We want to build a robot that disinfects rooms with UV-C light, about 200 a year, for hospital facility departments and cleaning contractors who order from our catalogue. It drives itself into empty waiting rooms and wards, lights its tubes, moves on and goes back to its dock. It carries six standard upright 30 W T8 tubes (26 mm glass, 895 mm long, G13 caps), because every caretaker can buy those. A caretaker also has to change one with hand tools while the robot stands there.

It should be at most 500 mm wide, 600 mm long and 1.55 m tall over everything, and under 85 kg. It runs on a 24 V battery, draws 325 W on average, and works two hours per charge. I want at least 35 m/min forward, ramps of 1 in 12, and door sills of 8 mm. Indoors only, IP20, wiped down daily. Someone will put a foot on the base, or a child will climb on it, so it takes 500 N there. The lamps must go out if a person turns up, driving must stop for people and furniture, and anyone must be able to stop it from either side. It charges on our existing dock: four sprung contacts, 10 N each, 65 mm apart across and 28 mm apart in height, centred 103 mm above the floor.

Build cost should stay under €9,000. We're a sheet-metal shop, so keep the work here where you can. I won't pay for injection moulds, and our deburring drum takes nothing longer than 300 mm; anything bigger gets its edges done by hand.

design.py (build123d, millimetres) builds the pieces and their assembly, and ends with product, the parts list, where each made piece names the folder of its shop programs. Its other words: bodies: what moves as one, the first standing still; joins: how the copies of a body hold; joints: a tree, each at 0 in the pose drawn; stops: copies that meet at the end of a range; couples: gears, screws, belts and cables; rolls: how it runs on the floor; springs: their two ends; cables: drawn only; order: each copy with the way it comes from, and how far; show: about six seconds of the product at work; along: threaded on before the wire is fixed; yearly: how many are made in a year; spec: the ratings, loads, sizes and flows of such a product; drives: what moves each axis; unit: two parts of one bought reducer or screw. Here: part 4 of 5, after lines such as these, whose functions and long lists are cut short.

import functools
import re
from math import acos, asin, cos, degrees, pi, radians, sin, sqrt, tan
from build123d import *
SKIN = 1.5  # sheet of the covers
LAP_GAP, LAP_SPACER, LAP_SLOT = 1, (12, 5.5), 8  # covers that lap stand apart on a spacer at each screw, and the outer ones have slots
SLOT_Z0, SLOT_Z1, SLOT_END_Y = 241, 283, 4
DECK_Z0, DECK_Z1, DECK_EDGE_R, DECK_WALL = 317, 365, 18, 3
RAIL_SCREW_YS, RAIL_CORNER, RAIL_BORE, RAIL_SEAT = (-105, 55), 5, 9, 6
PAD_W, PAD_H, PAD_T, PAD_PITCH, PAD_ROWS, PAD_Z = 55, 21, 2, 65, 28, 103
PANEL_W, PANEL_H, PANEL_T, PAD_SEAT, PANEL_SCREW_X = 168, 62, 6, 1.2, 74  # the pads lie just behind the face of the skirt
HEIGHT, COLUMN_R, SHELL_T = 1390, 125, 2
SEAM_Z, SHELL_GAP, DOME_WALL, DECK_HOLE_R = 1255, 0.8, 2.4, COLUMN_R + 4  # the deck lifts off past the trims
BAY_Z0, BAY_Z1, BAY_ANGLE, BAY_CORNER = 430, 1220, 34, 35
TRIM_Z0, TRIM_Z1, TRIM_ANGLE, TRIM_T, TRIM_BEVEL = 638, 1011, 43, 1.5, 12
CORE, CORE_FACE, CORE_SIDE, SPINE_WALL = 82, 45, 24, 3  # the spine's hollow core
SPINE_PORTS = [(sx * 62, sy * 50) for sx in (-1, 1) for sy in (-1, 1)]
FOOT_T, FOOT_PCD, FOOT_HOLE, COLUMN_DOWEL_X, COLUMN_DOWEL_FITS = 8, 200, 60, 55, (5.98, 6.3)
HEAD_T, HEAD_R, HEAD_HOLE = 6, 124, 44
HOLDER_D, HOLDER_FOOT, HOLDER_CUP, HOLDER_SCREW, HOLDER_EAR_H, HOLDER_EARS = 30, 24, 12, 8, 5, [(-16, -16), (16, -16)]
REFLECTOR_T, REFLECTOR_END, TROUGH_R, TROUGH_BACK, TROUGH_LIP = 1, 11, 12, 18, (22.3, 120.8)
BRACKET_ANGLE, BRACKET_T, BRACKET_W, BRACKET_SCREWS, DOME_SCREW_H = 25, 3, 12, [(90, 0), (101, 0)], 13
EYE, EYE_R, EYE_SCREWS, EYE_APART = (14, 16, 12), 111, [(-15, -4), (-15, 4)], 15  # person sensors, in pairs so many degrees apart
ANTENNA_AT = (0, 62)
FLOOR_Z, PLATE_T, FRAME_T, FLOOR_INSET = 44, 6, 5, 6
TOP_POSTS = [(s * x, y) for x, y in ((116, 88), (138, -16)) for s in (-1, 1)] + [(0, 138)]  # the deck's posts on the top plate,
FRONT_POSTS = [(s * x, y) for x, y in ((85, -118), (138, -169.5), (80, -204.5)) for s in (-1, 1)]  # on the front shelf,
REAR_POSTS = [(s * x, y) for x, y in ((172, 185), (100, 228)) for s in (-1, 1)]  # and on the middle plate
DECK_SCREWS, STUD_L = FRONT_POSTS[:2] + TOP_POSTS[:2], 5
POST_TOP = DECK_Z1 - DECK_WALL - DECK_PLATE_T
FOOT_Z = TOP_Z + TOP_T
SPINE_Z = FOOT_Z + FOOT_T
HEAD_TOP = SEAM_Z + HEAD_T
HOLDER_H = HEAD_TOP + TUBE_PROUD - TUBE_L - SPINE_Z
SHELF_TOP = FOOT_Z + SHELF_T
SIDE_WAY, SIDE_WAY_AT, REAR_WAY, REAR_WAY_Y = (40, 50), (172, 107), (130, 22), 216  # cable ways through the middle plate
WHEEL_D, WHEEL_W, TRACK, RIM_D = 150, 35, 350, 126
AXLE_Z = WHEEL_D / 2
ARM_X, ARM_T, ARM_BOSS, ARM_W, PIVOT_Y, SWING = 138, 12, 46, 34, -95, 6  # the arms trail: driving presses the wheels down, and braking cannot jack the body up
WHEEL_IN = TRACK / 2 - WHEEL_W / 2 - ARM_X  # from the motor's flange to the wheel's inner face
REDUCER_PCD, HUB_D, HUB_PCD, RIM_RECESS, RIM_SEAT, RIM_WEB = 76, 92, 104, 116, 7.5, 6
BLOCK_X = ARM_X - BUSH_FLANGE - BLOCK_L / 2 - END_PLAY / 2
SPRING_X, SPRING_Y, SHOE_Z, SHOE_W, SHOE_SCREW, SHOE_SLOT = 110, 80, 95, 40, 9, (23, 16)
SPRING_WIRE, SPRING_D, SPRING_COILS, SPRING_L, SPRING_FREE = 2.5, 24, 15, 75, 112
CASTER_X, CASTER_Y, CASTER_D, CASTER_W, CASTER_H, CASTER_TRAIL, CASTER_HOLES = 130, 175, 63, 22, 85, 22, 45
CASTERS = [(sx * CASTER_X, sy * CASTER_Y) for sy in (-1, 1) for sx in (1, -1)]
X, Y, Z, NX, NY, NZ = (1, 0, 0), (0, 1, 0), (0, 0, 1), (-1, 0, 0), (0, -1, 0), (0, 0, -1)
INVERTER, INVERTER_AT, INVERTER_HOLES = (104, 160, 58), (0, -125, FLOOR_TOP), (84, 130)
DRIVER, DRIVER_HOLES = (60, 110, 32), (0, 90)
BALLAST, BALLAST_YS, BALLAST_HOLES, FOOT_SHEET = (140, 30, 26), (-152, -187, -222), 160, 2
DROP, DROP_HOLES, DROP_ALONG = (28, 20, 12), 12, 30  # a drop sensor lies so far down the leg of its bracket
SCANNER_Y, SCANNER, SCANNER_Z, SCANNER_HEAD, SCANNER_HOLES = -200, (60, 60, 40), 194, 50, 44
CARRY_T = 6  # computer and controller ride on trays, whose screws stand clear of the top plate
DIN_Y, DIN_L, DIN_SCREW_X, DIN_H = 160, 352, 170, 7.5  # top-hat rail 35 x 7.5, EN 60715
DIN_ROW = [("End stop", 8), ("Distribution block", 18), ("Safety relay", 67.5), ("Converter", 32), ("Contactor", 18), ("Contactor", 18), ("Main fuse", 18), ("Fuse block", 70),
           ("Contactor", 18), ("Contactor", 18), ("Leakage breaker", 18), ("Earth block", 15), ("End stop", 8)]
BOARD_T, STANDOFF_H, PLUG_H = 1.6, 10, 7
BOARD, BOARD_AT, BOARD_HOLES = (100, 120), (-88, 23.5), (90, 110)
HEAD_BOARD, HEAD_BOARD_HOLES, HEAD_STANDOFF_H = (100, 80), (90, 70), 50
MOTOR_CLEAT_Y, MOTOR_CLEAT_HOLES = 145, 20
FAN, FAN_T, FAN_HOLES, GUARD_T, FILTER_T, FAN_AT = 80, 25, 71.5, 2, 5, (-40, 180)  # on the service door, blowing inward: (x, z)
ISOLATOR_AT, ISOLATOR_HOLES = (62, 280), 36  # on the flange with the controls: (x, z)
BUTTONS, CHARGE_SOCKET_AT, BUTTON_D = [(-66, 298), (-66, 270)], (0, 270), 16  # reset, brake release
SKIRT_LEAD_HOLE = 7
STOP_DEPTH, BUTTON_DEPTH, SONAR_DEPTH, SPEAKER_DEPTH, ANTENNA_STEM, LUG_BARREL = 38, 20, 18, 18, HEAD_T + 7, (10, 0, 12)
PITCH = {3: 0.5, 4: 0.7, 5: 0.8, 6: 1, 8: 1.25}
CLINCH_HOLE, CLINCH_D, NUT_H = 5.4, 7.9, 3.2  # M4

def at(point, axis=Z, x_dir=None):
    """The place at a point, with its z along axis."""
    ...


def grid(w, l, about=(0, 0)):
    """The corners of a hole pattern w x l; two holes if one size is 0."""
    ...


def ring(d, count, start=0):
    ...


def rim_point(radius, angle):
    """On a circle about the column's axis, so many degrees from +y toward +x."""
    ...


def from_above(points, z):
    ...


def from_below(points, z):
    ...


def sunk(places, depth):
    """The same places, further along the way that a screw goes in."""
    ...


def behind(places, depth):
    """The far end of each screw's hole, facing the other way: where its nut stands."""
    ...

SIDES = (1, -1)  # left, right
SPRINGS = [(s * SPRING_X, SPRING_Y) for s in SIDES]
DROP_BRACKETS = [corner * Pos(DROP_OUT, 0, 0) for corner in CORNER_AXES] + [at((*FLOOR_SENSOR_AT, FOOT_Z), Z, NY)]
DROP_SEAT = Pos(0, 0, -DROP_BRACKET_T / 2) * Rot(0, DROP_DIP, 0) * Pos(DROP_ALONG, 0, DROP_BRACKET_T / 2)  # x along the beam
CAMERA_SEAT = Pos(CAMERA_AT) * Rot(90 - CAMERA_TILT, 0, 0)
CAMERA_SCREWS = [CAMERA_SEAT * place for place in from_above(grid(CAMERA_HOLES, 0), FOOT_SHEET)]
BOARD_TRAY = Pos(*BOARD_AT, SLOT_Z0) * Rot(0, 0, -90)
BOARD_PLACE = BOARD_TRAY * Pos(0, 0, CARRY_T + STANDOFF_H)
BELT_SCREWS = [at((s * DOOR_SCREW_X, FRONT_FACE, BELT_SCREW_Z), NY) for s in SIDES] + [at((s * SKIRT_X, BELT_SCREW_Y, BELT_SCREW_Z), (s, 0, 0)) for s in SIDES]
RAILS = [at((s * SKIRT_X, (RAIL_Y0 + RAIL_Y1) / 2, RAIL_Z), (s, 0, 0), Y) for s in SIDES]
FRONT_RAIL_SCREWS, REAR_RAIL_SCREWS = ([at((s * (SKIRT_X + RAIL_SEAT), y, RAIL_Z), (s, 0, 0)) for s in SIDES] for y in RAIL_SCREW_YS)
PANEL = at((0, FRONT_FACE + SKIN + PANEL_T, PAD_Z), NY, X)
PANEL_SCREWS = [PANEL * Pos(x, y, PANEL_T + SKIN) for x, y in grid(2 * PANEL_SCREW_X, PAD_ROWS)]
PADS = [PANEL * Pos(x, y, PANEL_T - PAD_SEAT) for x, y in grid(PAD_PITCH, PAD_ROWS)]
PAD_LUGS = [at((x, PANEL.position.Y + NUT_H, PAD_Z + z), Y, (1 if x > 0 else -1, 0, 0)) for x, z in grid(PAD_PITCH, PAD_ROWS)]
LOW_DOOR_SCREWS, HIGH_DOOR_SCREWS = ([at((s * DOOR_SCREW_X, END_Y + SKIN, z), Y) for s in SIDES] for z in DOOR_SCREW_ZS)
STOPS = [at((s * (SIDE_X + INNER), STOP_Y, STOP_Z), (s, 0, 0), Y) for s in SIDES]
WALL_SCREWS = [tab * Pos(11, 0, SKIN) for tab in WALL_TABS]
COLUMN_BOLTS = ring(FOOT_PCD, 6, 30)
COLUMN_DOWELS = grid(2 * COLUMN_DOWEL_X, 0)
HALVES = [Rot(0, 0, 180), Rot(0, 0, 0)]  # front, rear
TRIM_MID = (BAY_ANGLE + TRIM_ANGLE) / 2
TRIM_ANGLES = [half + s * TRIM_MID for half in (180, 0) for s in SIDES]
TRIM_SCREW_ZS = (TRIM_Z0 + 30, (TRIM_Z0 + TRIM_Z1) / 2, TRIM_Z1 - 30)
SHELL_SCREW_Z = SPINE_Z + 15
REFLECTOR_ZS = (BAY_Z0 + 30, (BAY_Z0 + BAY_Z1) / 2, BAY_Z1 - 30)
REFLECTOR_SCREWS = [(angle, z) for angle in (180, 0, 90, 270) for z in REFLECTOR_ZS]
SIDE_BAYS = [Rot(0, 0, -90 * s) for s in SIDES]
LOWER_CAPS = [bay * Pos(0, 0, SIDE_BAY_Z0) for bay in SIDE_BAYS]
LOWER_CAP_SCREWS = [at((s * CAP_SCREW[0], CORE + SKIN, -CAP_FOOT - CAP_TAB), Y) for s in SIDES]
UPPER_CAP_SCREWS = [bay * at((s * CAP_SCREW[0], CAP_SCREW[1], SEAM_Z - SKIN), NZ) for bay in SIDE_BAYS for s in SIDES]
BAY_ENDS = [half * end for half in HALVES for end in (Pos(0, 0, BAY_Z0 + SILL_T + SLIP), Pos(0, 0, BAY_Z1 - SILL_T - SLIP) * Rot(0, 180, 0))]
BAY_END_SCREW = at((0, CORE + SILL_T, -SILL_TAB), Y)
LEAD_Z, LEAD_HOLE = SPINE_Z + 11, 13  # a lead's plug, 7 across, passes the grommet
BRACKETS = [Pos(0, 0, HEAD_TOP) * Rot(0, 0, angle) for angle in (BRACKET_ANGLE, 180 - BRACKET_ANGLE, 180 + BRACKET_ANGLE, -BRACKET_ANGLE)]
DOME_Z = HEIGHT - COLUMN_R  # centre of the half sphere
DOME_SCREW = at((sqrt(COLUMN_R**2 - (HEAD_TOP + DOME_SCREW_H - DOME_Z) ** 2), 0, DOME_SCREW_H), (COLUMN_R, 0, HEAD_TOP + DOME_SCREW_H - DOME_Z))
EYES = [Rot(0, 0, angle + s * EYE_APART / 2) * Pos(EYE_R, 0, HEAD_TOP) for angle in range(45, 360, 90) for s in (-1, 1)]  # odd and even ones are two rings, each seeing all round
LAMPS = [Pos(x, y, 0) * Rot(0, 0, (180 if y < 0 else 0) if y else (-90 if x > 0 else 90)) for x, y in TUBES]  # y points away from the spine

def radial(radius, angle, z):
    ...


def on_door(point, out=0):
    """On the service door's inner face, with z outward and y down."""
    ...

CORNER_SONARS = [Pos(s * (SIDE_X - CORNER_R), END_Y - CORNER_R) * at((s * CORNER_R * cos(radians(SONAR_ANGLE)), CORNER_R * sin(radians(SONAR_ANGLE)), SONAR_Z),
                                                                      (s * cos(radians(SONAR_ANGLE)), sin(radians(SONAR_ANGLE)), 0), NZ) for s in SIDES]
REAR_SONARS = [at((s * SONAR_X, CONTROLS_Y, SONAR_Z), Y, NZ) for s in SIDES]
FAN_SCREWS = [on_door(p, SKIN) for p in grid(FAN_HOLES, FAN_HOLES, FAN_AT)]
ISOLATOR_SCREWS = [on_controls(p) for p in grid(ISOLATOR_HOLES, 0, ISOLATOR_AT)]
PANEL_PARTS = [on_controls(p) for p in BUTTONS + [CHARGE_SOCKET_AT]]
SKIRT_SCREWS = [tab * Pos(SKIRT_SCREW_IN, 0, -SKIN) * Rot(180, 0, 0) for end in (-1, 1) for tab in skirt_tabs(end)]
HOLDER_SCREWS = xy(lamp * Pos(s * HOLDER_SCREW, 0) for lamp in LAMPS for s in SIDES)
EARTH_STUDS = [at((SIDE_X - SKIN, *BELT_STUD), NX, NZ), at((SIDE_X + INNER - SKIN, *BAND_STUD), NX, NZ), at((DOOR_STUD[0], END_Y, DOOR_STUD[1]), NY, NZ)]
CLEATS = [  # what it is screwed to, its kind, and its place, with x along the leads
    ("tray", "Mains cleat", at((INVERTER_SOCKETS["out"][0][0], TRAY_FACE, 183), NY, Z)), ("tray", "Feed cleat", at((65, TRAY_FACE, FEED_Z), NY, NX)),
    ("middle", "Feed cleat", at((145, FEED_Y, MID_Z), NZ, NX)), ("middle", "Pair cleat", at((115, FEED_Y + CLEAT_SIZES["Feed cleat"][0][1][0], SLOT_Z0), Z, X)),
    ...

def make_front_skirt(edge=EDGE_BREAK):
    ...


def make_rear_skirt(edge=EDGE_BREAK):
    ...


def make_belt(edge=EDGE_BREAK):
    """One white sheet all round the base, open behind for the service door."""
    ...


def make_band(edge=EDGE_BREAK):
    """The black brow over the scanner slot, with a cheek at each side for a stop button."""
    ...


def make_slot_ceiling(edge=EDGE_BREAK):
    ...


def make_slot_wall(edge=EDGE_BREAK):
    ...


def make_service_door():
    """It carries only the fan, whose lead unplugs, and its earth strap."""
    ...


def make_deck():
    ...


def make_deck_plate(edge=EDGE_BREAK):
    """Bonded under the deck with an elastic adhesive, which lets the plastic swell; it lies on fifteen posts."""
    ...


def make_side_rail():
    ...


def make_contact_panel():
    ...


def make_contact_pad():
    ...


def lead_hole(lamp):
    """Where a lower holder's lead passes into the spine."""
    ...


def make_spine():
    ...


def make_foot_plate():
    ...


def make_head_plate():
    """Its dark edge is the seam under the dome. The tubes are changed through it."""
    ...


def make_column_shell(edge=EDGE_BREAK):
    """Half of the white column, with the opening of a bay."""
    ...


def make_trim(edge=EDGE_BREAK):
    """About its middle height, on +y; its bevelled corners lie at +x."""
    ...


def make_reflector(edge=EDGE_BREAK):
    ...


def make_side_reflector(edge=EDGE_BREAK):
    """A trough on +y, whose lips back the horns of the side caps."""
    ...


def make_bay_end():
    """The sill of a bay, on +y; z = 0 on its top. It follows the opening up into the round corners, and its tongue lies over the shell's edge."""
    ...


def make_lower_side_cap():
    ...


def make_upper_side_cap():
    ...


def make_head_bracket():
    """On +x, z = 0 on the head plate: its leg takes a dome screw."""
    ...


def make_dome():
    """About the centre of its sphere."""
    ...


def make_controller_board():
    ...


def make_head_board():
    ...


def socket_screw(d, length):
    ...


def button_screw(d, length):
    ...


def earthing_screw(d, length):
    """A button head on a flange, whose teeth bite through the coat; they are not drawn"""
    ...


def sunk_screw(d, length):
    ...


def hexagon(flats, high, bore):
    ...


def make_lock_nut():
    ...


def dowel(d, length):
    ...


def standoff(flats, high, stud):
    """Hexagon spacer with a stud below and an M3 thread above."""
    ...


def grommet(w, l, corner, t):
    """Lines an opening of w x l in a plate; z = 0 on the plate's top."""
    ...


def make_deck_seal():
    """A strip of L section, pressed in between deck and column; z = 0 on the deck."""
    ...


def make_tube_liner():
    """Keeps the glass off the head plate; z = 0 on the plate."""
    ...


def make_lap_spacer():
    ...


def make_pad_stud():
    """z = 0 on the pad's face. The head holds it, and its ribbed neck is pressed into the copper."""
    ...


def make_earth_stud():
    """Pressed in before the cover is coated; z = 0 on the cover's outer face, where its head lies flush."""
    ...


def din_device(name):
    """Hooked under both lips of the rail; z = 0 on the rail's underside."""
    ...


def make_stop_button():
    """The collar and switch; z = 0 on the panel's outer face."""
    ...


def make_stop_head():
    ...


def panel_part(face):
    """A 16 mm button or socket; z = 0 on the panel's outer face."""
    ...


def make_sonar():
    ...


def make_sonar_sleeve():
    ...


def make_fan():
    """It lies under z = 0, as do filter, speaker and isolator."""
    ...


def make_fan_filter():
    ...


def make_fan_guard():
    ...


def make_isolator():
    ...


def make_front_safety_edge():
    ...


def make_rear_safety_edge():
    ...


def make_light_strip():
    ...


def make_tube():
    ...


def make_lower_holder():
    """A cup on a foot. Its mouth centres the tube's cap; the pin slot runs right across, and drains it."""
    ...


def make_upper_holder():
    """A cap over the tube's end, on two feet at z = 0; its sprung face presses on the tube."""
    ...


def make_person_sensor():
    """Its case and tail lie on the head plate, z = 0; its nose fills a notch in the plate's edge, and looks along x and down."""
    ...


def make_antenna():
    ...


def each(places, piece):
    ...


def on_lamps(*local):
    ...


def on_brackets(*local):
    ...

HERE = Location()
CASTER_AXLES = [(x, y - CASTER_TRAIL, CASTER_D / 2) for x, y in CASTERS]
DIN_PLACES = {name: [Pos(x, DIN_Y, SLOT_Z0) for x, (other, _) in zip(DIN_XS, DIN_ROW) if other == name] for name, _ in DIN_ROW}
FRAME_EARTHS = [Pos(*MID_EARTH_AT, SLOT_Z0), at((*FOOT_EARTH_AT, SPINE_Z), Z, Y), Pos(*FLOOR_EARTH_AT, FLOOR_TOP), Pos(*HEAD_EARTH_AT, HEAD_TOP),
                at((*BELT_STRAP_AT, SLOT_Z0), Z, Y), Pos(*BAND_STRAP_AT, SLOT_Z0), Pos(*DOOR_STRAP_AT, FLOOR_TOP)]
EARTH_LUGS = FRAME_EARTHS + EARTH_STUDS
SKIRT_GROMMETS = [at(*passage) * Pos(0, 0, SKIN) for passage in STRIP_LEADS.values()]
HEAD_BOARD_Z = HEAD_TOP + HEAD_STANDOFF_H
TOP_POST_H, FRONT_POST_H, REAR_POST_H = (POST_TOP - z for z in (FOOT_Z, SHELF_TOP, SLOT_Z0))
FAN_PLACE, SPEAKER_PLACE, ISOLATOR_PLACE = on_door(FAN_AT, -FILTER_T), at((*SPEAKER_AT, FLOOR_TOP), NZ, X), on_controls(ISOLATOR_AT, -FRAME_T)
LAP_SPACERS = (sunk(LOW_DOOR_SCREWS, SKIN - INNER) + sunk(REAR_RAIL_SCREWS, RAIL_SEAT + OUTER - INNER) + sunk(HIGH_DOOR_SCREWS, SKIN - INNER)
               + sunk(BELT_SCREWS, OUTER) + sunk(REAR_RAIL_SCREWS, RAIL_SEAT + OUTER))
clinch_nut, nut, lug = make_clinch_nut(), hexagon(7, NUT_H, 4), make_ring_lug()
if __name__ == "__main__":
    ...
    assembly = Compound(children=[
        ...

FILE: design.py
        *each(DIN_PLACES["Main fuse"], din_device("Main fuse")),  # Main fuse
        *each(DIN_PLACES["Fuse block"], din_device("Fuse block")),  # Fuse block
        *each(DIN_PLACES["Leakage breaker"], din_device("Leakage breaker")),  # Leakage breaker
        *each(DIN_PLACES["Earth block"], din_device("Earth block")),  # Earth block
        *each([BOARD_TRAY * place for place in from_above(grid(*BOARD_HOLES), CARRY_T)], standoff(5.5, STANDOFF_H, 3)),  # Board standoff
        BOARD_PLACE * make_controller_board(),  # Controller board-1
        *each([BOARD_PLACE * place for place in from_above(grid(*BOARD_HOLES), BOARD_T)] + from_above(grid(*HEAD_BOARD_HOLES), HEAD_BOARD_Z + BOARD_T), button_screw(3, 6)),  # Board screw
        *each(EARTH_LUGS, lug),  # Earth lug
        *each(sunk(FRAME_EARTHS, -1), button_screw(4, 6)),  # Earth screw
        *each(sunk(EARTH_STUDS, SKIN), make_earth_stud()),  # Earth stud
        *each(sunk(EARTH_STUDS, -1), nut),  # Earth nut
        *each(from_above(grid(2 * SIDE_WAY_AT[0], 0, (0, SIDE_WAY_AT[1])), SLOT_Z0), grommet(*SIDE_WAY, 10, FRAME_T)),  # Side grommet
        Pos(0, REAR_WAY_Y, SLOT_Z0) * grommet(*REAR_WAY, 10, FRAME_T),  # Rear grommet-1
        # Covers of the base
        HERE * make_rear_skirt(),  # Rear skirt-1
        *each(behind(LOW_DOOR_SCREWS, 3 * SKIN + LAP_GAP) + behind(REAR_RAIL_SCREWS, RAIL_SEAT + 3 * SKIN + 2 * LAP_GAP), clinch_nut),  # Rear skirt nut
        HERE * make_belt(),  # Belt-1
        *each(behind(BELT_SCREWS, 2 * SKIN + LAP_GAP), clinch_nut),  # Belt nut
        *each(LAP_SPACERS, make_lap_spacer()),  # Lap spacer
        HERE * make_front_skirt(),  # Front skirt-1
        *each(behind(FRONT_RAIL_SCREWS, RAIL_SEAT + SKIN), clinch_nut),  # Front skirt nut
        *each(SKIRT_SCREWS, earthing_screw(4, 8)),  # Skirt screw
        *each(BELT_SCREWS, button_screw(4, 8)),  # Belt screw
        *each(RAILS, make_side_rail()),  # Side rail
        *each(REAR_RAIL_SCREWS, button_screw(4, 16)),  # Rail screw
        *each(FRONT_RAIL_SCREWS, button_screw(4, 10)),  # Short rail screw
        PANEL * make_contact_panel(),  # Contact panel-1
        *each(PANEL_SCREWS, button_screw(4, 14)),  # Panel screw
        *each(PADS, make_contact_pad()),  # Contact pad
        *each(behind(PADS, -PAD_T), make_pad_stud()),  # Pad stud
        *each(PAD_LUGS, lug),  # Pad lug
        *each(sunk(PAD_LUGS, NUT_H) + sunk(PAD_LUGS, -1), nut),  # Pad nut
        *each(SKIRT_GROMMETS, grommet(SKIRT_LEAD_HOLE, SKIRT_LEAD_HOLE, SKIRT_LEAD_HOLE / 2, SKIN)),  # Skirt grommet
        HERE * make_front_safety_edge(),  # Front safety edge-1
        HERE * make_rear_safety_edge(),  # Rear safety edge-1
        HERE * make_light_strip(),  # Light strip-1
        HERE * make_band(),  # Band-1
        Pos(0, 0, SLOT_Z1) * make_slot_ceiling(),  # Slot ceiling-1
        HERE * make_slot_wall(),  # Slot wall-1
        *each(WALL_SCREWS, earthing_screw(4, 6)),  # Wall screw
        *each(STOPS, make_stop_button()),  # Stop button
        *each(STOPS, make_stop_head()),  # Stop head
        *each(behind(STOPS, SKIN), hexagon(26, 5, 22)),  # Stop nut
        *each(from_above(TOP_POSTS, FOOT_Z), standoff(8, TOP_POST_H, 4)),  # Deck post
        *each(from_above(FRONT_POSTS, SHELF_TOP), standoff(8, FRONT_POST_H, 4)),  # Front deck post
        *each(from_above(REAR_POSTS, SLOT_Z0), standoff(8, REAR_POST_H, 4)),  # Rear deck post
        Pos(0, 0, POST_TOP) * make_deck_plate(),  # Deck plate-1
        Pos(0, 0, DECK_Z0) * make_deck(),  # Deck-1
        *each(from_above(DECK_SCREWS, DECK_Z1), sunk_screw(3, 12)),  # Deck screw
        Pos(0, 0, DECK_Z1) * make_deck_seal(),  # Deck seal-1
        # Service door and controls
        HERE * make_service_door(),  # Service door-1
        *each(LOW_DOOR_SCREWS + HIGH_DOOR_SCREWS, button_screw(4, 10)),  # Door screw
        on_door(FAN_AT) * make_fan_filter(),  # Fan filter-1
        FAN_PLACE * make_fan(),  # Fan-1
        FAN_PLACE * Pos(0, 0, -FAN_T) * make_fan_guard(),  # Fan guard-1

        *each(FAN_SCREWS, button_screw(4, 40)),  # Fan screw
        *each(behind(FAN_SCREWS, SKIN + FILTER_T + FAN_T + GUARD_T) + behind(PANEL_SCREWS, SKIN + PANEL_T), make_lock_nut()),  # Lock nut
        ISOLATOR_PLACE * make_isolator(),  # Isolator-1
        *each(ISOLATOR_SCREWS, button_screw(4, 12)),  # Isolator screw
        *each(PANEL_PARTS[:2], panel_part(3)),  # Push button
        PANEL_PARTS[2] * panel_part(-6),  # Charge socket-1
        *each(behind(PANEL_PARTS, FRAME_T), hexagon(19, 3, BUTTON_D)),  # Panel nut
        *each(REAR_SONARS + CORNER_SONARS, make_sonar_sleeve()),  # Sonar sleeve
        *each(REAR_SONARS + CORNER_SONARS, make_sonar()),  # Sonar
        # Column
        *each(from_above(COLUMN_DOWELS, FOOT_Z - 6), dowel(6, 12)),  # Column dowel
        Pos(0, 0, FOOT_Z) * make_foot_plate(),  # Foot plate-1
        *each(from_above(COLUMN_BOLTS, SPINE_Z), socket_screw(8, 16)),  # Column bolt
        Pos(0, 0, SPINE_Z) * grommet(FOOT_HOLE, FOOT_HOLE, FOOT_HOLE / 2, FOOT_T),  # Foot grommet-1
        HERE * make_spine(),  # Spine-1
        *each(map(lead_hole, LAMPS), grommet(LEAD_HOLE, LEAD_HOLE, LEAD_HOLE / 2, SPINE_WALL)),  # Lead grommet
        *each(from_below(SPINE_PORTS, FOOT_Z) + from_above(SPINE_PORTS, HEAD_TOP), sunk_screw(6, 20)),  # Spine screw
        *each(on_lamps(Pos(0, 0, SPINE_Z)), make_lower_holder()),  # Lower holder
        *each(from_below(HOLDER_SCREWS, FOOT_Z), sunk_screw(3, 12)),  # Lower holder screw
        *each([half * at((0, CORE, REFLECTOR_ZS[1]), Y, X) for half in HALVES], make_reflector()),  # Reflector
        *each(SIDE_BAYS, make_side_reflector()),  # Side reflector
        *each([radial(CORE + REFLECTOR_T, *screw) for screw in REFLECTOR_SCREWS], earthing_screw(3, 5)),  # Reflector screw
        *each(BAY_ENDS, make_bay_end()),  # Bay end
        *each([end * BAY_END_SCREW for end in BAY_ENDS], earthing_screw(3, 6)),  # Bay end screw
        *each(LOWER_CAPS, make_lower_side_cap()),  # Lower side cap
        *each([bay * Pos(0, 0, BAY_Z1) * Rot(0, 180, 0) for bay in SIDE_BAYS], make_upper_side_cap()),  # Upper side cap
        *each([cap * screw for cap in LOWER_CAPS for screw in LOWER_CAP_SCREWS] + UPPER_CAP_SCREWS, earthing_screw(3, 6)),  # Side cap screw
        *each(HALVES, make_column_shell()),  # Column shell
        *each([radial(COLUMN_R, a, SHELL_SCREW_Z) for a in TRIM_ANGLES], earthing_screw(3, 6)),  # Shell screw
        *each([half * Rot(0, 0, -s * TRIM_MID) * Pos(0, 0, TRIM_SCREW_ZS[1]) * Rot(0, 90 - 90 * s, 0) for half in HALVES for s in SIDES], make_trim()),  # Trim
        *each([radial(COLUMN_R + TRIM_T, a, z) for a in TRIM_ANGLES for z in TRIM_SCREW_ZS], earthing_screw(3, 8)),  # Trim screw
        *each(on_lamps(Pos(0, 0, SPINE_Z + HOLDER_H)), make_tube()),  # UV lamp
        # Head
        Pos(0, 0, SEAM_Z) * make_head_plate(),  # Head plate-1
        Pos(0, 0, HEAD_TOP) * grommet(HEAD_HOLE, HEAD_HOLE, HEAD_HOLE / 2, HEAD_T),  # Head grommet-1
        *each(on_lamps(Pos(0, 0, HEAD_TOP)), make_tube_liner()),  # Tube liner
        *each(on_lamps(Pos(0, 0, HEAD_TOP)), make_upper_holder()),  # Upper holder
        *each(on_lamps(*from_above(HOLDER_EARS, HEAD_TOP + HOLDER_EAR_H)), button_screw(3, 10)),  # Upper holder screw
        *each(BRACKETS, make_head_bracket()),  # Head bracket
        *each(on_brackets(*from_above(BRACKET_SCREWS, BRACKET_T)), button_screw(3, 8)),  # Bracket screw
        *each(EYES, make_person_sensor()),  # Person sensor
        *each([eye * place for eye in EYES for place in from_above(EYE_SCREWS, FOOT_SHEET)], button_screw(3, 8)),  # Sensor screw
        *each(from_above(grid(*HEAD_BOARD_HOLES), HEAD_TOP), standoff(5.5, HEAD_STANDOFF_H, 3)),  # Head standoff
        Pos(0, 0, HEAD_BOARD_Z) * make_head_board(),  # Head board-1
        Pos(*ANTENNA_AT, HEAD_TOP) * make_antenna(),  # Antenna-1
        at((*ANTENNA_AT, SEAM_Z), NZ) * hexagon(8, 2, 6.3),  # Antenna nut-1
        Pos(0, 0, DOME_Z) * make_dome(),  # Dome-1
        *each(on_brackets(DOME_SCREW), sunk_screw(3, 8)),  # Dome screw
    ])


# ================================================================ Product
WHITE, BLACK, FRAME_COAT, ZINC = "#e6e6e2 paint", "#161616 paint", "#262626 paint", "zinc steel"
STEEL, SHEET, ALLOY, SOFT_ALLOY = "mild steel S235", "steel DC01", "aluminium 6061-T6", "aluminium 5052-H32"
MOTOR = "brushless servo motor 60 mm flange 24 V 100 W 3000 rpm with 0.5 N m spring brake, 2500-line encoder and plugged flying leads"
REDUCER = "planetary hub reducer 25:1, 20 N m, with two 6812-2RS bearings and lip seal"
CASTER = "swivel castor 63 mm, 50 kg, double ball race"
SCANNER_UNIT = "laser scanner 270 degrees 20 m, 24 V 4 W, with Ethernet and switched protective fields on two safety outputs"
STOP_UNIT = "emergency stop button 22 mm, two NC contacts, twist release"
ANTENNA = "Wi-Fi antenna 2.4 and 5 GHz, bulkhead mount"


def made(name, material, finish, **more):
    return {name: {"folder": name.lower().replace(" ", "_"), "material": material, "finish": finish, **more}}


def bought(name, what, finish, grams, material="steel", **more):
    return {name: {"bought": what, "finish": finish, "material": material, "grams": grams, **more}}


def standard(what, *names, **more):
    return {name: {"bought": what, **more} for name in names}


def thread(d, start, end, male=False, pitch=None):
    return {"male": male, "d": d, "pitch": pitch or PITCH[d], "from": list(start), "to": list(end)}


def tapped(d, points, z0, z1):
    return [thread(d, (x, y, z0), (x, y, z1)) for x, y in points]


def post_threads(high, stud):
    return [thread(stud, (0, 0, 0), (0, 0, -STUD_L), True), thread(3, (0, 0, high), (0, 0, high - 8))]


def earthing(d, length, finish, *names):
    what = f"earthing screw M{d} x {length}, button head with a toothed flange"
    return {name: {"bought": what, "finish": finish, "material": "steel", "grams": {3: 0.6, 4: 1.4}[d], "threads": [thread(d, (0, 0, 0), (0, 0, -length), True)]} for name in names}


def copies(name, *numbers):
    return [f"{name}-{k}" for k in numbers]


def upto(name, last, first=1):
    return copies(name, *range(first, last + 1))


def share(name, count, k):
    """The copies of a piece that belong to the k-th of several like units."""
    return upto(name, count * k, count * (k - 1) + 1)


def put(names, way, travel=40):
    return {"put": [names] if isinstance(names, str) else names, "from": list(way), "travel": travel}


def first(*names):
    return {"put": list(names)}


def one_by_one(name, places, travel=30, start=1):
    """Each copy comes along its own z."""
    return [put(f"{name}-{k}", [round(v, 4) for v in place.z_axis.direction], travel) for k, place in enumerate(places, start)]


def group(name, steps, way, travel):
    return [{"group": name, "steps": steps}, put(f"@{name}", way, travel)]


PIECES = {
    **made("Floor plate", STEEL, FRAME_COAT), **made("Caster cup", STEEL, FRAME_COAT), **made("Caster lid", STEEL, FRAME_COAT),
    **made("Left bulkhead", STEEL, FRAME_COAT), **made("Right bulkhead", STEEL, FRAME_COAT), **made("Battery tray", STEEL, FRAME_COAT),
    **made("Battery pad", "foam", "black rubber"), **made("Battery clamp", STEEL, ZINC), **made("Middle plate", STEEL, BLACK),
    **made("Pillar", "free-cutting steel 11SMnPb30", ZINC), **made("Top plate", STEEL, ZINC), **made("Scanner plate", STEEL, ZINC),
    **made("Swing arm", ALLOY, "aluminium"), **made("Pivot block", ALLOY, "aluminium"), **made("Pivot pin", "steel C45", "blackened steel"),
    **made("Pivot carrier", STEEL, ZINC), **made("Spring carrier", STEEL, ZINC), **made("Spring shoe", STEEL, ZINC), **made("Guide sleeve", STEEL, ZINC), **made("Spring guide", "free-cutting steel 11SMnPb30", ZINC),
    **made("Spring", "spring steel", "blackened steel"), **made("Rim", ALLOY, "aluminium"),
    **made("Tread", "rubber NR", "#2a2a2a rubber"),  # a non-marking compound without carbon black, 70 Shore A
    **made("Wheel guard", SHEET, FRAME_COAT), **made("Front shelf", SOFT_ALLOY, "aluminium"), **made("Drop bracket", SHEET, ZINC),
    **made("Front skirt", SHEET, BLACK), **made("Rear skirt", SHEET, BLACK), **made("Belt", SHEET, WHITE), **made("Band", SHEET, BLACK),
    **made("Slot ceiling", SHEET, BLACK), **made("Slot wall", SHEET, BLACK), **made("Service door", SHEET, WHITE), **made("Deck", "ASA", "#e6e6e2 plastic"),
    **made("Side rail", "acetal (POM)", "#303030 plastic"), **made("Contact panel", "acetal (POM)", "#1c1c1c plastic"),
    **made("Contact pad", "copper", "nickel"), **made("Status lens", "acrylic", "#7f9fdc plastic"),
    **made("Spine", "aluminium 6063-T6", "#1d2f38 anodised"), **made("Foot plate", ALLOY, "aluminium"), **made("Head plate", ALLOY, "#202020 anodised"),
    **made("Column shell", SOFT_ALLOY, WHITE), **made("Trim", SOFT_ALLOY, "#2c2c28 paint"),
    **made("Reflector", SOFT_ALLOY, "#246470 anodised"), **made("Side reflector", SOFT_ALLOY, "#8fd0d8 anodised"),
    **made("Bay end", SOFT_ALLOY, "#1d2f38 anodised"), **made("Lower side cap", SOFT_ALLOY, WHITE), **made("Upper side cap", SOFT_ALLOY, WHITE),
    **made("Head bracket", SHEET, ZINC), **made("Dome", "ASA", "#e6e6e2 plastic"),
    **made("Controller board", "FR4", "green plastic"), **made("Head board", "FR4", "green plastic"),
    **made("Deck plate", ALLOY, "aluminium"), **made("Computer tray", ALLOY, "aluminium"), **made("Board tray", ALLOY, "aluminium"),
    **bought("Motor case", MOTOR, BLACK, 260, "aluminium"), **bought("Motor stator", MOTOR, "copper", 340), **bought("Motor rotor", MOTOR, "steel", 230),
    **bought("Motor front bearing", MOTOR, "steel", 30), **bought("Motor rear bearing", MOTOR, "steel", 12), **bought("Brake", MOTOR, ZINC, 240),
    **bought("Brake disc", MOTOR, "brown plastic", 15), **bought("Encoder", MOTOR, "green plastic", 25, "PC"), **bought("Encoder disc", MOTOR, "steel", 6),
    **bought("Motor cap", MOTOR, BLACK, 90, "aluminium"),
    **bought("Reducer housing", REDUCER, "blackened steel", 720, threads=tapped(5, ring(REDUCER_PCD, 4), ARM_T, ARM_T + 8)), **bought("Reducer sun", REDUCER, "steel", 60),
    **bought("Reducer hub", REDUCER, "blackened steel", 900, threads=tapped(4, ring(HUB_PCD, 8), WHEEL_IN + RIM_SEAT, WHEEL_IN + RIM_SEAT - 6)),
    **bought("Hub bearing inner ring", REDUCER, "steel", 45), **bought("Hub bearing outer ring", REDUCER, "steel", 60), **bought("Hub seal", REDUCER, "black rubber", 12, "rubber NBR"),
    **bought("Caster plate", CASTER, ZINC, 130), **bought("Caster fork", CASTER, "blackened steel", 130), **bought("Caster wheel", CASTER, "black rubber", 80, "PA6"),
    **bought("Pivot bush", "flanged sintered bronze bush 12 x 16 x 14", "bronze", 11, "sintered bronze"),  # drawn without the r7 oversize that makes its press fit
    **bought("Buffer", "hollow rubber buffer 24 x 26.5 for a 14 mm guide", "black rubber", 9, "rubber"),
    **bought("Battery", "LiFePO4 battery 25.6 V 30 Ah in a steel case, with BMS protection, thermistor and RS-485", "#27476e paint", 9000),
    **bought("Inverter", "sine inverter 21-30 V to 230 V 500 W, with soft start and enable input, neutral bonded to its case", "aluminium", 1100, "aluminium", threads=tapped(4, grid(*INVERTER_HOLES), 0, 9)),
    **bought("Motor driver", "servo driver 20-50 V 10 A, 20 A peak, CAN, with inrush limiter, 24 V logic and brake supply, two-channel safe torque off, quick stop and brake release inputs, encoder and Hall outputs",
             "#3a3f46 paint", 260, "aluminium", threads=tapped(4, grid(*DRIVER_HOLES), 0, 9)),
    **bought("Ballast", "electronic ballast 230 V for 2 x 30 W UV-C tubes, with a keyed 8-pole lamp socket", "#d8d8d0 paint", 190),
    **bought("Drop sensor", "infrared time-of-flight distance sensor 1 m, 5 V 30 mA", "black plastic", 10, "ABS", threads=tapped(3, grid(0, DROP_HOLES), 0, 8)),
    **bought("Floor sensor", "3D time-of-flight safety sensor 105 x 78 degrees, 2 m, 24 V 3 W, with switched protective fields on two safety outputs", "black plastic", 45, "aluminium",
             threads=tapped(3, grid(0, DROP_HOLES), 0, 8)),
    **bought("Depth camera", "depth camera 88 x 58 degrees, 0.2 to 4 m, USB, 5 V 2 W", "black plastic", 30, "aluminium"),
    **bought("Scanner base", SCANNER_UNIT, BLACK, 190, "aluminium", threads=tapped(4, grid(SCANNER_HOLES, SCANNER_HOLES), 0, 9)),
    **bought("Scanner window", SCANNER_UNIT, "#0c1a48 plastic", 60, "PC"),
    **bought("Status lamp", "LED light bar, blue, 24 V 1.5 W", "#7f9fdc plastic", 25, "PC"),
    **bought("Light strip", "self-adhesive LED strip in silicone, blue, 24 V 4 W", "#8cc4e8 plastic", 25, "silicone"),
    **bought("Front safety edge", "self-adhesive switching safety edge 14 x 15", "black rubber", 95, "rubber EPDM"),
    **bought("Rear safety edge", "self-adhesive switching safety edge 14 x 15, long", "black rubber", 110, "rubber EPDM"),
    **bought("Computer", "fanless industrial computer 9-36 V 20 W with Wi-Fi", "#3a3f46 paint", 750, "aluminium"),
    **bought("Main fuse", "DIN rail fuse holder with a fuse 10 x 38, 40 A 32 V", "black plastic", 65, "PA6 V0"),
    **bought("Distribution block", "DIN rail distribution block, 24 V and 0 V, 2 x 4 ways, 16 A", "grey plastic", 45, "PA6 V0"),
    **bought("DIN rail", "top-hat rail 35 x 7.5, EN 60715", ZINC, 110), **bought("End stop", "DIN rail end clamp", "grey plastic", 10, "PA6"),
    **bought("Converter", "DIN rail DC-DC converter 9-36 V to regulated 24 V 60 W", "#3a3f46 plastic", 215, "PC V0"),
    **bought("Safety relay", "DIN rail configurable safety controller, 72 plug-in ways, two channels with test pulses, speed monitor for two axes, latched trips with monitored reset, "
             "contactor feedback and delayed outputs, 24 V 5 W", "#e0b820 plastic", 430, "PA6 V0"),
    **bought("Contactor", "DIN rail contactor 25 A, two poles and a mirror contact, coil 24 V 2 W", "#c8c8c4 plastic", 130, "PA6 V0"),
    **bought("Fuse block", "DIN rail fuse block 32 V: drive 25 A, lamp 20 A, logic 5 A, charge 10 A, with negative bus", "grey plastic", 220, "PA6 V0"),
    **bought("Leakage breaker", "DIN rail RCBO 230 V 6 A 30 mA", "#e8e8e4 plastic", 120, "PA6 V0"), **bought("Earth block", "DIN rail earth terminal block, 8 ways", "#86a820 plastic", 40, "PA6 V0"),
    **bought("Duct", "self-adhesive slotted wiring duct 40 x 40 with lid, 150 long", "grey plastic", 45, "PVC"),
    **bought("Mains cleat", "stand-off cable clamp for a 5 mm lead", "black plastic", 2, "PA6 V0"),
    **bought("Feed cleat", "stand-off cable clamp for leads of 5, 3.5 and 3.5 mm", "black plastic", 5, "PA6 V0"),
    **bought("Pair cleat", "cable clamp for two 3.5 mm leads", "black plastic", 2, "PA6 V0"), **bought("Loom cleat", "cable clamp for a 16 mm loom", "black plastic", 3, "PA6 V0"),
    **bought("Loom ring", "locking wire saddle, 28 mm", "black plastic", 4, "PA6 V0"),
    **bought("Motor cleat", "cable clamp for leads of 4, 3 and 6 mm, with two M4 inserts", "black plastic", 9, "PA6 V0", threads=tapped(4, grid(0, MOTOR_CLEAT_HOLES), 0, 9)),
    **bought("Board standoff", "hexagon standoff M3 x 10, male-female", "brass", 2, "brass", threads=post_threads(STANDOFF_H, 3)),
    **bought("Head standoff", "hexagon standoff M3 x 50, male-female", "brass", 11, "brass", threads=post_threads(HEAD_STANDOFF_H, 3)),
    **bought("Deck post", "hexagon standoff 37 long, M4 stud, M3 thread", ZINC, 16, threads=post_threads(TOP_POST_H, 4)),
    **bought("Front deck post", "hexagon standoff 31 long, M4 stud, M3 thread", ZINC, 13, threads=post_threads(FRONT_POST_H, 4)),
    **bought("Rear deck post", "hexagon standoff 118 long, M4 stud, M3 thread", ZINC, 51, threads=post_threads(REAR_POST_H, 4)),
    **bought("Earth lug", "serrated flag ring terminal M4", "tin", 2, "copper"), **bought("Pad lug", "flag ring terminal M4", "tin", 2, "copper"),
    **bought("Side grommet", "oblong cable grommet 40 x 50", "black rubber", 4, "rubber"), **bought("Rear grommet", "oblong cable grommet 130 x 22", "black rubber", 5, "rubber"),
    **bought("Foot grommet", "cable grommet 60", "black rubber", 5, "rubber"), **bought("Head grommet", "cable grommet 44", "black rubber", 3, "silicone"),
    **bought("Lead grommet", "cable grommet 13", "black rubber", 0.6, "silicone"), **bought("Skirt grommet", "cable grommet 7", "black rubber", 0.2, "rubber"),
    **bought("Tube liner", "silicone grommet 32, bore 29", "black rubber", 1.5, "silicone"), **bought("Deck seal", "silicone T strip 4 x 4, 800 long", "#e6e6e2 rubber", 24, "silicone"),
    **bought("Lap spacer", "self-adhesive spacer washer 12 x 5.5 x 1", "black plastic", 0.1, "PA6"),
    **bought("Diamond pin", "diamond locating pin, hardened and ground, head 5 f7 x 5 with lands of 1, press-fit shank 5 m6 x 7", "steel", 1.5),
    **bought("Lifting eye", "eye bolt DIN 580 M8", ZINC, 55, threads=[thread(8, (0, 0, 0), (0, 0, -13), True)]),
    **bought("Pad stud", "press-in stud M4 x 16 with countersunk head and ribbed neck", "nickel", 2, "brass", threads=[thread(4, (0, 0, PAD_T), (0, 0, 16), True)]),
    **bought("Stop button", STOP_UNIT, "black plastic", 35, "PA6", threads=[thread(22, (0, 0, 0), (0, 0, -14), True, 1.5)]), **bought("Stop head", STOP_UNIT, "#9c1c18 plastic", 8, "PA6"),
    **bought("Stop nut", "panel nut M22 x 1.5", "black plastic", 3, "PA6", threads=[thread(22, (0, 0, 0), (0, 0, 5), pitch=1.5)]),
    **bought("Push button", "push button 16 mm, two contacts, 24 V 2 A", "stainless steel", 15, threads=[thread(BUTTON_D, (0, 0, 0), (0, 0, -12), True, 1)]),
    **bought("Charge socket", "panel socket GX16, 2 poles, 10 A", "nickel", 14, "zinc", threads=[thread(BUTTON_D, (0, 0, 0), (0, 0, -12), True, 1)]),
    **bought("Panel nut", "panel nut M16 x 1", "nickel", 3, "brass", threads=[thread(BUTTON_D, (0, 0, 0), (0, 0, 3), pitch=1)]),
    **bought("Sonar", "ultrasonic sensor 40 kHz 5 V 15 mA", "black plastic", 12, "ABS"), **bought("Sonar sleeve", "rubber sleeve for a 16 mm sensor", "black rubber", 1, "rubber"),
    **bought("Fan", "fan 80 x 25, 24 V 2 W", "black plastic", 85, "PBT-GF30"), **bought("Fan guard", "wire finger guard, size 80", "chrome", 16),
    **bought("Fan filter", "dust filter mat in its frame, size 80", "black plastic", 12, "PP"),
    **bought("Speaker", "speaker 40 mm, 8 ohm 2 W", "black plastic", 30, "ABS"),
    **bought("Isolator", "battery isolator, rocker switch 48 V 63 A", "#b02018 plastic", 110, "PA6 V0", threads=tapped(4, grid(ISOLATOR_HOLES, 0), 0, -10)),
    **bought("UV lamp", "UV-C lamp tube T8 30 W, G13, 254 nm", "#6cdcea glass", 135, "glass"),
    **bought("Lower holder", "G13 pedestal lamp holder with entry cup and flying lead, 600 V 2 A", "white ceramic", 60, "ceramic", threads=tapped(3, grid(2 * HOLDER_SCREW, 0), 0, 7)),
    **bought("Upper holder", "G13 sprung cap lamp holder, 600 V 2 A", "white ceramic", 30, "ceramic"),
    **bought("Person sensor", "thermal imaging person detector, 120 x 120 pixels, 160 x 160 degrees, 6 m, with test input, 5 V 80 mA", "black plastic", 6, "ABS"),
    **bought("Antenna", ANTENNA, "black plastic", 14, "ABS", threads=[thread(6.3, (0, 0, 0), (0, 0, -ANTENNA_STEM), True, 0.7)]),
    **bought("Antenna nut", "SMA panel nut", "brass", 0.4, "brass", threads=[thread(6.3, (0, 0, 0), (0, 0, 2), pitch=0.7)]),
    # Frame, drive and cover screws carry a locking patch; earth screws are locked by their serrated lugs.
    **standard("ISO4762 M4x12", "Wheel screw"), **standard("ISO4762 M5x10", "Clamp screw", "Middle plate screw"),
    **standard("ISO4762 M5x18", "Motor screw", "Shoe screw"), **standard("ISO4762 M5x20", "Reducer screw"), **standard("ISO4762 M8x16", "Column bolt"),
    **standard("ISO4762 M8x20", "Pillar screw"), **standard("ISO4762 M8x140", "Guide bolt"),
    **earthing(3, 5, "blackened steel", "Reflector screw"), **earthing(3, 6, ZINC, "Bay end screw", "Shell screw", "Side cap screw"), **earthing(3, 8, "blackened steel", "Trim screw"),
    **earthing(4, 6, ZINC, "Wall screw"), **earthing(4, 8, ZINC, "Skirt screw"),
    **standard("ISO7380 M3x6", "Status lamp screw", "Board screw", "Camera screw", "Drop bracket screw"),
    **standard("ISO7380 M3x8", "Bracket screw", "Sensor screw", "Drop sensor screw"),
    **standard("ISO7380 M3x10", "Upper holder screw"),
    **standard("ISO7380 M4x6", "Ballast screw", "Unit screw", "DIN rail screw", "Earth screw", "Cleat screw", "Guard screw"),
    **standard("ISO7380 M4x8", "Belt screw", finish="blackened steel"), **standard("ISO7380 M4x14", "Panel screw", finish="blackened steel"),
    **standard("ISO7380 M4x10", "Scanner screw", "Door screw", "Speaker screw", "Tray screw"), **standard("ISO7380 M4x10", "Short rail screw", finish="blackened steel"),
    **standard("ISO7380 M4x12", "Floor screw", "Isolator screw", "Shelf screw"), **standard("ISO7380 M4x40", "Fan screw"),
    **standard("ISO7380 M4x16", "Rail screw", finish="blackened steel"), **standard("ISO4017 M4x60", "Levelling screw", finish="blackened steel"),
    **standard("ISO7380 M6x10", "Caster screw"), **standard("ISO7380 M6x20", "Block screw"),
    **standard("ISO10642 M3x8", "Dome screw", finish=WHITE), **standard("ISO10642 M3x12", "Deck screw", finish=WHITE), **standard("ISO10642 M3x12", "Lower holder screw"),
    **standard("ISO10642 M4x12", "Motor cleat screw"), **standard("STUD M4x10", "Earth stud"),
    **standard("ISO10642 M6x14", "Carrier screw"), **standard("ISO10642 M6x20", "Spine screw"),
    **standard("ISO4032 M4", "Levelling nut", "Pad nut", "Earth nut"), **standard("ISO10511 M4", "Lock nut"),
    **standard("CLINCH M4", "Rear skirt nut", "Belt nut", "Front skirt nut"),
    **standard("ISO2338 5x12", "Block dowel", "Carrier dowel"), **standard("ISO2338 6x12", "Column dowel"), **standard("DIN6799 9", "Pivot clip"),
}

HANDS = list(enumerate(("left", "right"), 1))
CORNERS = list(enumerate(("front left", "front right", "rear left", "rear right"), 1))
MOTOR_FIXED = ["Motor case", "Motor stator", "Motor front bearing", "Motor rear bearing", "Brake", "Encoder", "Motor cap"]
MOTOR_TURNING = ["Motor rotor", "Brake disc", "Encoder disc"]
DIN_DEVICES = [f"{name}-{[other for other, _ in DIN_ROW[:k + 1]].count(name)}" for k, (name, _) in enumerate(DIN_ROW)]


def of_side(k, *names):
    return [f"{name}-{k}" for name in names]


BODIES = {"chassis": ["Floor plate-1"]}
JOINTS, JOINS, ORDER = [], [], []
for (k, hand), s in zip(HANDS, SIDES):
    BODIES[f"{hand} arm"] = [*of_side(k, "Swing arm", "Pivot pin", "Pivot clip", "Spring shoe", "Reducer housing", *MOTOR_FIXED), *share("Hub bearing inner ring", 2, k),
                             *share("Shoe screw", 2, k), *share("Motor screw", 4, k), *share("Reducer screw", 4, k)]
    BODIES[f"{hand} wheel"] = [*of_side(k, "Reducer hub", "Hub seal", "Rim", "Tread"), *share("Hub bearing outer ring", 2, k), *share("Wheel screw", 8, k)]
    BODIES[f"{hand} rotor"] = of_side(k, "Reducer sun", *MOTOR_TURNING)
    JOINTS += [{"name": f"{hand} suspension", "type": "hinge", "on": "chassis", "moves": f"{hand} arm", "at": [s * BLOCK_X, PIVOT_Y, AXLE_Z], "axis": X, "range": [-SWING, SWING]},
               {"name": f"{hand} wheel", "type": "hinge", "on": f"{hand} arm", "moves": f"{hand} wheel", "at": [s * TRACK / 2, 0, AXLE_Z], "axis": X},
               {"name": f"{hand} rotor", "type": "hinge", "on": f"{hand} arm", "moves": f"{hand} rotor", "at": [s * ARM_X, 0, AXLE_Z], "axis": X}]
    JOINS += [[*of_side(k, "Pivot pin", "Swing arm"), "press"], [*of_side(k, "Tread", "Rim"), "overmould"], [*of_side(k, "Buffer", "Guide sleeve"), "press"],
              *[[copy, f"Pivot block-{k}", "press"] for copy in share("Pivot bush", 2, k) + of_side(k, "Block dowel", "Diamond pin")],
              *[[copy, f"{bar} carrier-{k}", "press"] for copy, bar in zip([*share("Carrier dowel", 2, k), f"Diamond pin-{k + 2}"], ("Pivot", "Spring", "Pivot"))]]
for (k, corner), (x, y), axle in zip(CORNERS, CASTERS, CASTER_AXLES):
    BODIES[f"{corner} fork"], BODIES[f"{corner} caster"] = [f"Caster fork-{k}"], [f"Caster wheel-{k}"]
    JOINTS += [{"name": f"{corner} swivel", "type": "hinge", "on": "chassis", "moves": f"{corner} fork", "at": [x, y, CASTER_H - 10], "axis": Z},
               {"name": f"{corner} caster", "type": "hinge", "on": f"{corner} fork", "moves": f"{corner} caster", "at": axle, "axis": X}]
    JOINS += [[f"Caster cup-{k}", "Floor plate-1", "weld"], [*of_side(k, "Caster lid", "Caster cup"), "weld"]]  # MAG fillets, stitched
JOINS += [
    *[[bulkhead, other, "weld"] for bulkhead in ("Left bulkhead-1", "Right bulkhead-1") for other in ("Floor plate-1", "Battery tray-1")],
    ["Slot ceiling-1", "Band-1", "weld"], ["Slot wall-1", "Slot ceiling-1", "weld"], ["Slot wall-1", "Band-1", "weld"],  # TIG stitches on the hidden side
    ["Battery pad-1", "Battery tray-1", "glue"], ["Status lens-1", "Belt-1", "glue"], ["Duct-1", "Left bulkhead-1", "glue"], ["Duct-2", "Right bulkhead-1", "glue"],
    ["Front safety edge-1", "Front skirt-1", "glue"], ["Rear safety edge-1", "Rear skirt-1", "glue"], ["Light strip-1", "Rear skirt-1", "glue"],
    *[[nut, f"{sheet}-1", "press"] for sheet, count in (("Rear skirt", 4), ("Belt", 4), ("Front skirt", 2)) for nut in upto(f"{sheet} nut", count)],
    *[[*of_side(k, a, b), "press"] for k in range(1, 5) for a, b in (("Pad stud", "Contact pad"), ("Sonar", "Sonar sleeve"))],
    *[[f"Sonar sleeve-{k}", "Middle plate-1" if k < 3 else "Belt-1", "press"] for k in range(1, 5)],
    *[[copy, "Middle plate-1", "press"] for copy in ("Side grommet-1", "Side grommet-2", "Rear grommet-1")],
    ["Foot grommet-1", "Foot plate-1", "press"], ["Head grommet-1", "Head plate-1", "press"], *[[copy, "Spine-1", "press"] for copy in upto("Lead grommet", 6)],
    ["Skirt grommet-1", "Front skirt-1", "press"], *[[copy, "Rear skirt-1", "press"] for copy in upto("Skirt grommet", 3, 2)],
    *[[copy, "Head plate-1", "press"] for copy in upto("Tube liner", 6)], ["Deck seal-1", "Deck-1", "press"],
    *[[copy, sheet, "glue"] for copy, sheet in zip(upto("Lap spacer", 12), ["Rear skirt-1"] * 4 + ["Middle plate-1"] * 2 + ["Belt-1"] * 6)],
    *[[copy, "Top plate-1", "press"] for copy in upto("Column dowel", 2)],
    ["Deck plate-1", "Deck-1", "glue"], *[[stud, cover, "press"] for stud, cover in zip(upto("Earth stud", 3), ("Belt-1", "Band-1", "Service door-1"))],
    *[[stop, "DIN rail-1", "clamp"] for stop in upto("End stop", 2)],
]


def drop_sensor(k, sensor=None):
    """Built on its bracket, then screwed under its plate."""
    up, down = ([round(way * v, 4) for v in (DROP_BRACKETS[k - 1] * DROP_SEAT).z_axis.direction] for way in (1, -1))
    return [*group(f"sensor {k}", [first(f"Drop bracket-{k}"), put(sensor or f"Drop sensor-{k}", up), put(share("Drop sensor screw", 2, k), down)], NZ, 50), put(share("Drop bracket screw", 2, k), NZ)]


def fit_cleats(host):
    kinds = [name for _, name, _ in CLEATS]
    return [step for k, (on, name, place) in enumerate(CLEATS, 1) if on == host
            for step in one_by_one(name, [place], start=kinds[:k].count(name)) + one_by_one("Cleat screw", [place], start=k)]


def earth_strap(k):
    """The lug of a strap, on the stud of belt, band or door."""
    way = list(EARTH_STUDS[k - 1].z_axis.direction)
    return [put(f"Earth stud-{k}", [-v for v in way], 15), put(f"Earth lug-{len(FRAME_EARTHS) + k}", way, 15), put(f"Earth nut-{k}", way, 15)]


# 1. The welded frame and its casters
ORDER += [first("Floor plate-1"), put(upto("Caster cup", 4), Z), put(upto("Caster lid", 4), Z),
          *group("inner frame", [first("Battery tray-1"), put("Left bulkhead-1", X), put("Right bulkhead-1", NX)], Z, 100),
          *[put(of_side(k, "Caster plate", "Caster fork", "Caster wheel"), NZ, 100) for k, _ in CORNERS], put(upto("Caster screw", 16), NZ, 100)]
# 2. Each drive is built on the bench with its spring. While the bare frame lies on its back, it is set on its two dowels and its diamond pin, and fixed by five screws
for (k, hand), s in zip(HANDS, SIDES):
    outward, inward = (s, 0, 0), (-s, 0, 0)
    ORDER += [*group(f"{hand} drive", [
        first(f"Swing arm-{k}"), put(f"Pivot pin-{k}", outward, 70), put(f"Spring shoe-{k}", inward), put(share("Shoe screw", 2, k), outward),
        put([*of_side(k, "Reducer housing", "Reducer sun", "Reducer hub", "Hub seal"), *share("Hub bearing inner ring", 2, k), *share("Hub bearing outer ring", 2, k)], outward),
        put(share("Reducer screw", 4, k), inward), put(of_side(k, *MOTOR_FIXED, *MOTOR_TURNING), inward, 50), put(share("Motor screw", 4, k), inward, 130),
        *group(f"{hand} wheel", [first(f"Rim-{k}"), {"put": [f"Tread-{k}"], "in_place": "poured"}], outward, 50), put(share("Wheel screw", 8, k), outward),
        *group(f"{hand} pivot", [first(f"Pivot block-{k}"), put(f"Pivot bush-{2 * k - 1}", X), put(f"Pivot bush-{2 * k}", NX), put(of_side(k, "Block dowel", "Diamond pin"), NZ)], inward, 60),
        put(f"Pivot clip-{k}", Y, 20), put(f"Pivot carrier-{k}", NZ), put(share("Block screw", 4, k), NZ),
        put(f"Spring-{k}", Z), put(f"Spring guide-{k}", Z, 70), put(f"Guide sleeve-{k}", NZ, 80), put(f"Buffer-{k}", NZ), put(f"Spring carrier-{k}", NZ), put(f"Guide bolt-{k}", Z, 150),
        put([*share("Carrier dowel", 2, k), f"Diamond pin-{k + 2}"], Z, 20)], NZ, 190),
        put(share("Carrier screw", 5, k), NZ)]
# 3. The units on the frame, which now stands on its wheels
ORDER += [put(upto("Motor cleat", 2), Y, 60), put(upto("Motor cleat screw", 4), Z), *fit_cleats("tray"), *fit_cleats("lids"),
          put(upto("Wheel guard", 2), Z, 130), put(upto("Guard screw", 4), Z), put("Inverter-1", NY, 220), put(upto("Motor driver", 2), Y, 150), put(upto("Floor screw", 8), NZ),
          put("Speaker-1", Z), put(upto("Speaker screw", 2), Z), put("Duct-1", X), put("Duct-2", NX), put("Battery pad-1", Y), put(copies("Earth lug", 3, 7), Z), put(copies("Earth screw", 3, 7), Z)]

# 4. The middle plate with the controls, the electrics on it, and the top plate
ORDER += [*group("middle deck", [
              first("Middle plate-1"), *fit_cleats("middle"), put(upto("Pillar", 4), Z), put(upto("Pillar screw", 4), NZ), put(["Side grommet-1", "Side grommet-2", "Rear grommet-1"], Z),
              put("Isolator-1", NY), put([*upto("Isolator screw", 2), *upto("Push button", 2), "Charge socket-1", *upto("Sonar sleeve", 2), *upto("Lap spacer", 6, 5)], Y),
              put(upto("Panel nut", 3), NY), put(upto("Sonar", 2), Y), *drop_sensor(3), *drop_sensor(4),
              put("Status lamp-1", NZ), put(upto("Status lamp screw", 2), NZ), put(upto("Levelling screw", 3), Z, 70), put(upto("Levelling nut", 3), NZ, 70), put(upto("Levelling nut", 6, 4), NZ),
              *group("scanner", [first("Scanner base-1", "Scanner window-1"), put("Scanner plate-1", NZ), put(upto("Scanner screw", 4), NZ)], NZ, 110), put(upto("Levelling nut", 9, 7), NZ)], Z, 160),
          put(upto("Middle plate screw", 6), Z), put(upto("Rear deck post", len(REAR_POSTS)), Z),
          *group("rail", [first("DIN rail-1"), *[put(device, X, DIN_L) for device in DIN_DEVICES]], Z, 90), put(upto("DIN rail screw", 2), Z, 90),
          put("Earth lug-1", Z), put("Earth screw-1", Z),
          *group("top plate", [first("Top plate-1"), put(upto("Column dowel", 2), Z), *fit_cleats("top")], Z, 80), put(upto("Pillar screw", 8, 5), Z)]
# 5. The column. On the bench, the lamp leads are drawn through the spine and crimped into their three plugs; the loom goes down through the top plate and out at the left side
ORDER += [*group("spine", [first("Foot plate-1"), put("Foot grommet-1", Z), put("Earth lug-2", Z), put("Earth screw-2", Z),
                           *group("profile", [first("Spine-1"), *one_by_one("Lead grommet", map(lead_hole, LAMPS), 50)], Z, 40), put(upto("Spine screw", 4), NZ),
                           *one_by_one("Lower holder", map(lead_hole, LAMPS), 50), put(upto("Lower holder screw", 12), NZ)], Z, 60),
          put(upto("Column bolt", 6), Z)]
for k, way in ((1, NY), (2, Y)):
    ORDER += [put(f"Reflector-{k}", way, 60), put(share("Reflector screw", 3, k), way, 60), put(share("Bay end", 2, k), way, 60), put(share("Bay end screw", 2, k), way, 60)]
for k, way in ((1, X), (2, NX)):
    ORDER += [put(f"Side reflector-{k}", way, 60), put(share("Reflector screw", 3, k + 2), way, 60),
              {"put": [f"Lower side cap-{k}"], "path": [[2 * way[0], 0, 0], [0, 0, 12], [60 * way[0], 0, 0]]}, put(share("Side cap screw", 2, k), way, 60)]
ORDER += [put("Column shell-1", NY, 120), {"put": ["Column shell-2"], "path": [[0, 10, 0], [0, 0, 10], [0, 120, 0]]},
          *one_by_one("Shell screw", [radial(0, a, 0) for a in TRIM_ANGLES], 12),
          *one_by_one("Trim", [radial(0, a, 0) for a in TRIM_ANGLES]), *[put(share("Trim screw", 3, k), (*rim_point(1, a), 0), 30) for k, a in enumerate(TRIM_ANGLES, 1)]]
# Computer and controller slide in, and out again, under the standing column
ORDER += [{"group": "computer", "steps": [first("Computer tray-1"), put("Computer-1", Z), put(upto("Unit screw", 4), Z)]}, {"put": ["@computer"], "path": [[0, -16, 0], [290, 0, 0]]},
          {"group": "controller", "steps": [first("Board tray-1"), put(upto("Board standoff", 4), Z), put("Controller board-1", Z), put(upto("Board screw", 4), Z)]},
          {"put": ["@controller"], "path": [[0, 0, 7], [-190, 0, 0]]}, put(upto("Tray screw", 4), Z)]
# 6. The covers of the base go on, and come off, with the column standing. Four screws free the deck, under which ballasts, fuses and lifting eyes lie open
ORDER += [*group("rear skirt", [first("Rear skirt-1"), put(upto("Rear skirt nut", 2) + upto("Skirt grommet", 3, 2), NY), put("Rear skirt nut-3", NX), put("Rear skirt nut-4", X),
                                *one_by_one("Lap spacer", LAP_SPACERS[:4])], Y, 260),
          put(upto("Skirt screw", 6, 4), NZ),
          *group("belt", [first("Belt-1"), put([*upto("Belt nut", 2), "Status lens-1"], Y), put("Belt nut-3", NX), put("Belt nut-4", X), *earth_strap(1),
                          *one_by_one("Lap spacer", LAP_SPACERS[6:], start=7)], Z, SEAM_Z),
          *group("front skirt", [
              first("Front skirt-1"), put("Skirt grommet-1", Y), put("Front skirt nut-1", NX), put("Front skirt nut-2", X),
              *group("contacts", [first("Contact panel-1"), *[step for k in range(1, 5) for step in group(f"pad {k}", [first(f"Contact pad-{k}"), put(f"Pad stud-{k}", NY)], NY, 30)],
                                  put(upto("Pad nut", 4), Y), put(upto("Pad lug", 4), Y), put(upto("Pad nut", 8, 5), Y)], Y, 40),
              put(upto("Panel screw", 4), NY), put(upto("Lock nut", 8, 5), Y)], NY, 360),
          put(upto("Skirt screw", 3), NZ), *one_by_one("Belt screw", BELT_SCREWS), *one_by_one("Side rail", RAILS),
          *one_by_one("Short rail screw", FRONT_RAIL_SCREWS), *one_by_one("Rail screw", REAR_RAIL_SCREWS),
          put("Front safety edge-1", NY, 150), put("Rear safety edge-1", Y, 200), put("Light strip-1", Y, 220),
          *one_by_one("Sonar sleeve", CORNER_SONARS, start=3), *one_by_one("Sonar", CORNER_SONARS, start=3),
          *group("band", [first("Band-1"), put("Slot ceiling-1", Z), put("Slot wall-1", NZ, 60), *earth_strap(2),
                          *[step for (k, _), s in zip(HANDS, SIDES) for step in (put(of_side(k, "Stop button", "Stop head"), (s, 0, 0), 50), put(f"Stop nut-{k}", (-s, 0, 0), 50))]], Z, SEAM_Z),
          put(upto("Wall screw", 3), Z, 80), put(copies("Earth lug", 5, 6), Z), put(copies("Earth screw", 5, 6), Z),
          {"group": "front shelf", "steps": [first("Front shelf-1"), *one_by_one("Depth camera", [CAMERA_SEAT]), *one_by_one("Camera screw", CAMERA_SCREWS), *drop_sensor(1), *drop_sensor(2),
                                             *drop_sensor(5, "Floor sensor-1"), *fit_cleats("shelf"), put(upto("Front deck post", len(FRONT_POSTS)), Z)]},
          {"put": ["@front shelf"], "path": [[0, 0, 45], [0, -220, 0]]}, put(upto("Shelf screw", 4), Z), put(upto("Ballast", 3), Z), put(upto("Ballast screw", 6), Z),
          put(upto("Lifting eye", 2), Z), put(upto("Deck post", len(TOP_POSTS)), Z), *group("deck", [first("Deck-1"), put("Deck plate-1", NZ, 60)], Z, 960),
          put(upto("Deck screw", 4), Z), {"put": ["Deck seal-1"], "in_place": "wound"}]
# 7. Head and tubes
ORDER += [*group("head", [first("Head plate-1"), put(["Head grommet-1", *upto("Tube liner", 6)], Z), put("Antenna-1", Z), put("Antenna nut-1", NZ), put("Earth lug-4", Z), put("Earth screw-4", Z),
                          put(upto("Upper side cap", 2), NZ), put(upto("Side cap screw", 8, 5), NZ, 60),
                          put(upto("Head bracket", 4) + upto("Person sensor", len(EYES)), Z), put(upto("Bracket screw", 8) + upto("Sensor screw", 2 * len(EYES)), Z),
                          put(upto("Head standoff", 4), Z), put("Head board-1", Z), put(upto("Board screw", 8, 5), Z)], Z, 60), put(upto("Spine screw", 8, 5), Z),
          put(upto("UV lamp", 6), Z, 950), put(upto("Upper holder", 6), Z), put(upto("Upper holder screw", 12), Z), put("Dome-1", Z, 130), *one_by_one("Dome screw", on_brackets(DOME_SCREW))]
# 8. The battery and the service door
ORDER += [put("Battery-1", Y, 380), {"put": ["Battery clamp-1"], "path": [[0, 5, 0], [0, 0, 8], [0, 100, 0]]}, put(upto("Clamp screw", 2), Y),
          *group("door", [first("Service door-1"), *earth_strap(3), put("Fan filter-1", NY), put("Fan-1", NY), put("Fan guard-1", NY), put(upto("Fan screw", 4), Y, 50), put(upto("Lock nut", 4), NY)], Y, 60),
          put(upto("Door screw", 4), Y)]


def swivels(angle):
    return {f"{corner} swivel": angle for _, corner in CORNERS}


product = {
    "name": "UV-C disinfection mobile robot",
    "yearly": 200,
    "pieces": PIECES,
    "bodies": BODIES,
    "joins": JOINS,
    "joints": JOINTS,
    "stops": [stop for k, hand in HANDS for stop in ({"joint": f"{hand} suspension", "at": SWING, "between": of_side(k, "Spring shoe", "Spring guide")},
                                                     {"joint": f"{hand} suspension", "at": -SWING, "between": of_side(k, "Spring shoe", "Buffer")})],
    "springs": [{"copy": f"Spring-{k}", "from": ["chassis", [x, y, SHOE_Z + SPRING_L]], "to": [f"{hand} arm", [x, y, SHOE_Z]]} for (k, hand), (x, y) in zip(HANDS, SPRINGS)],
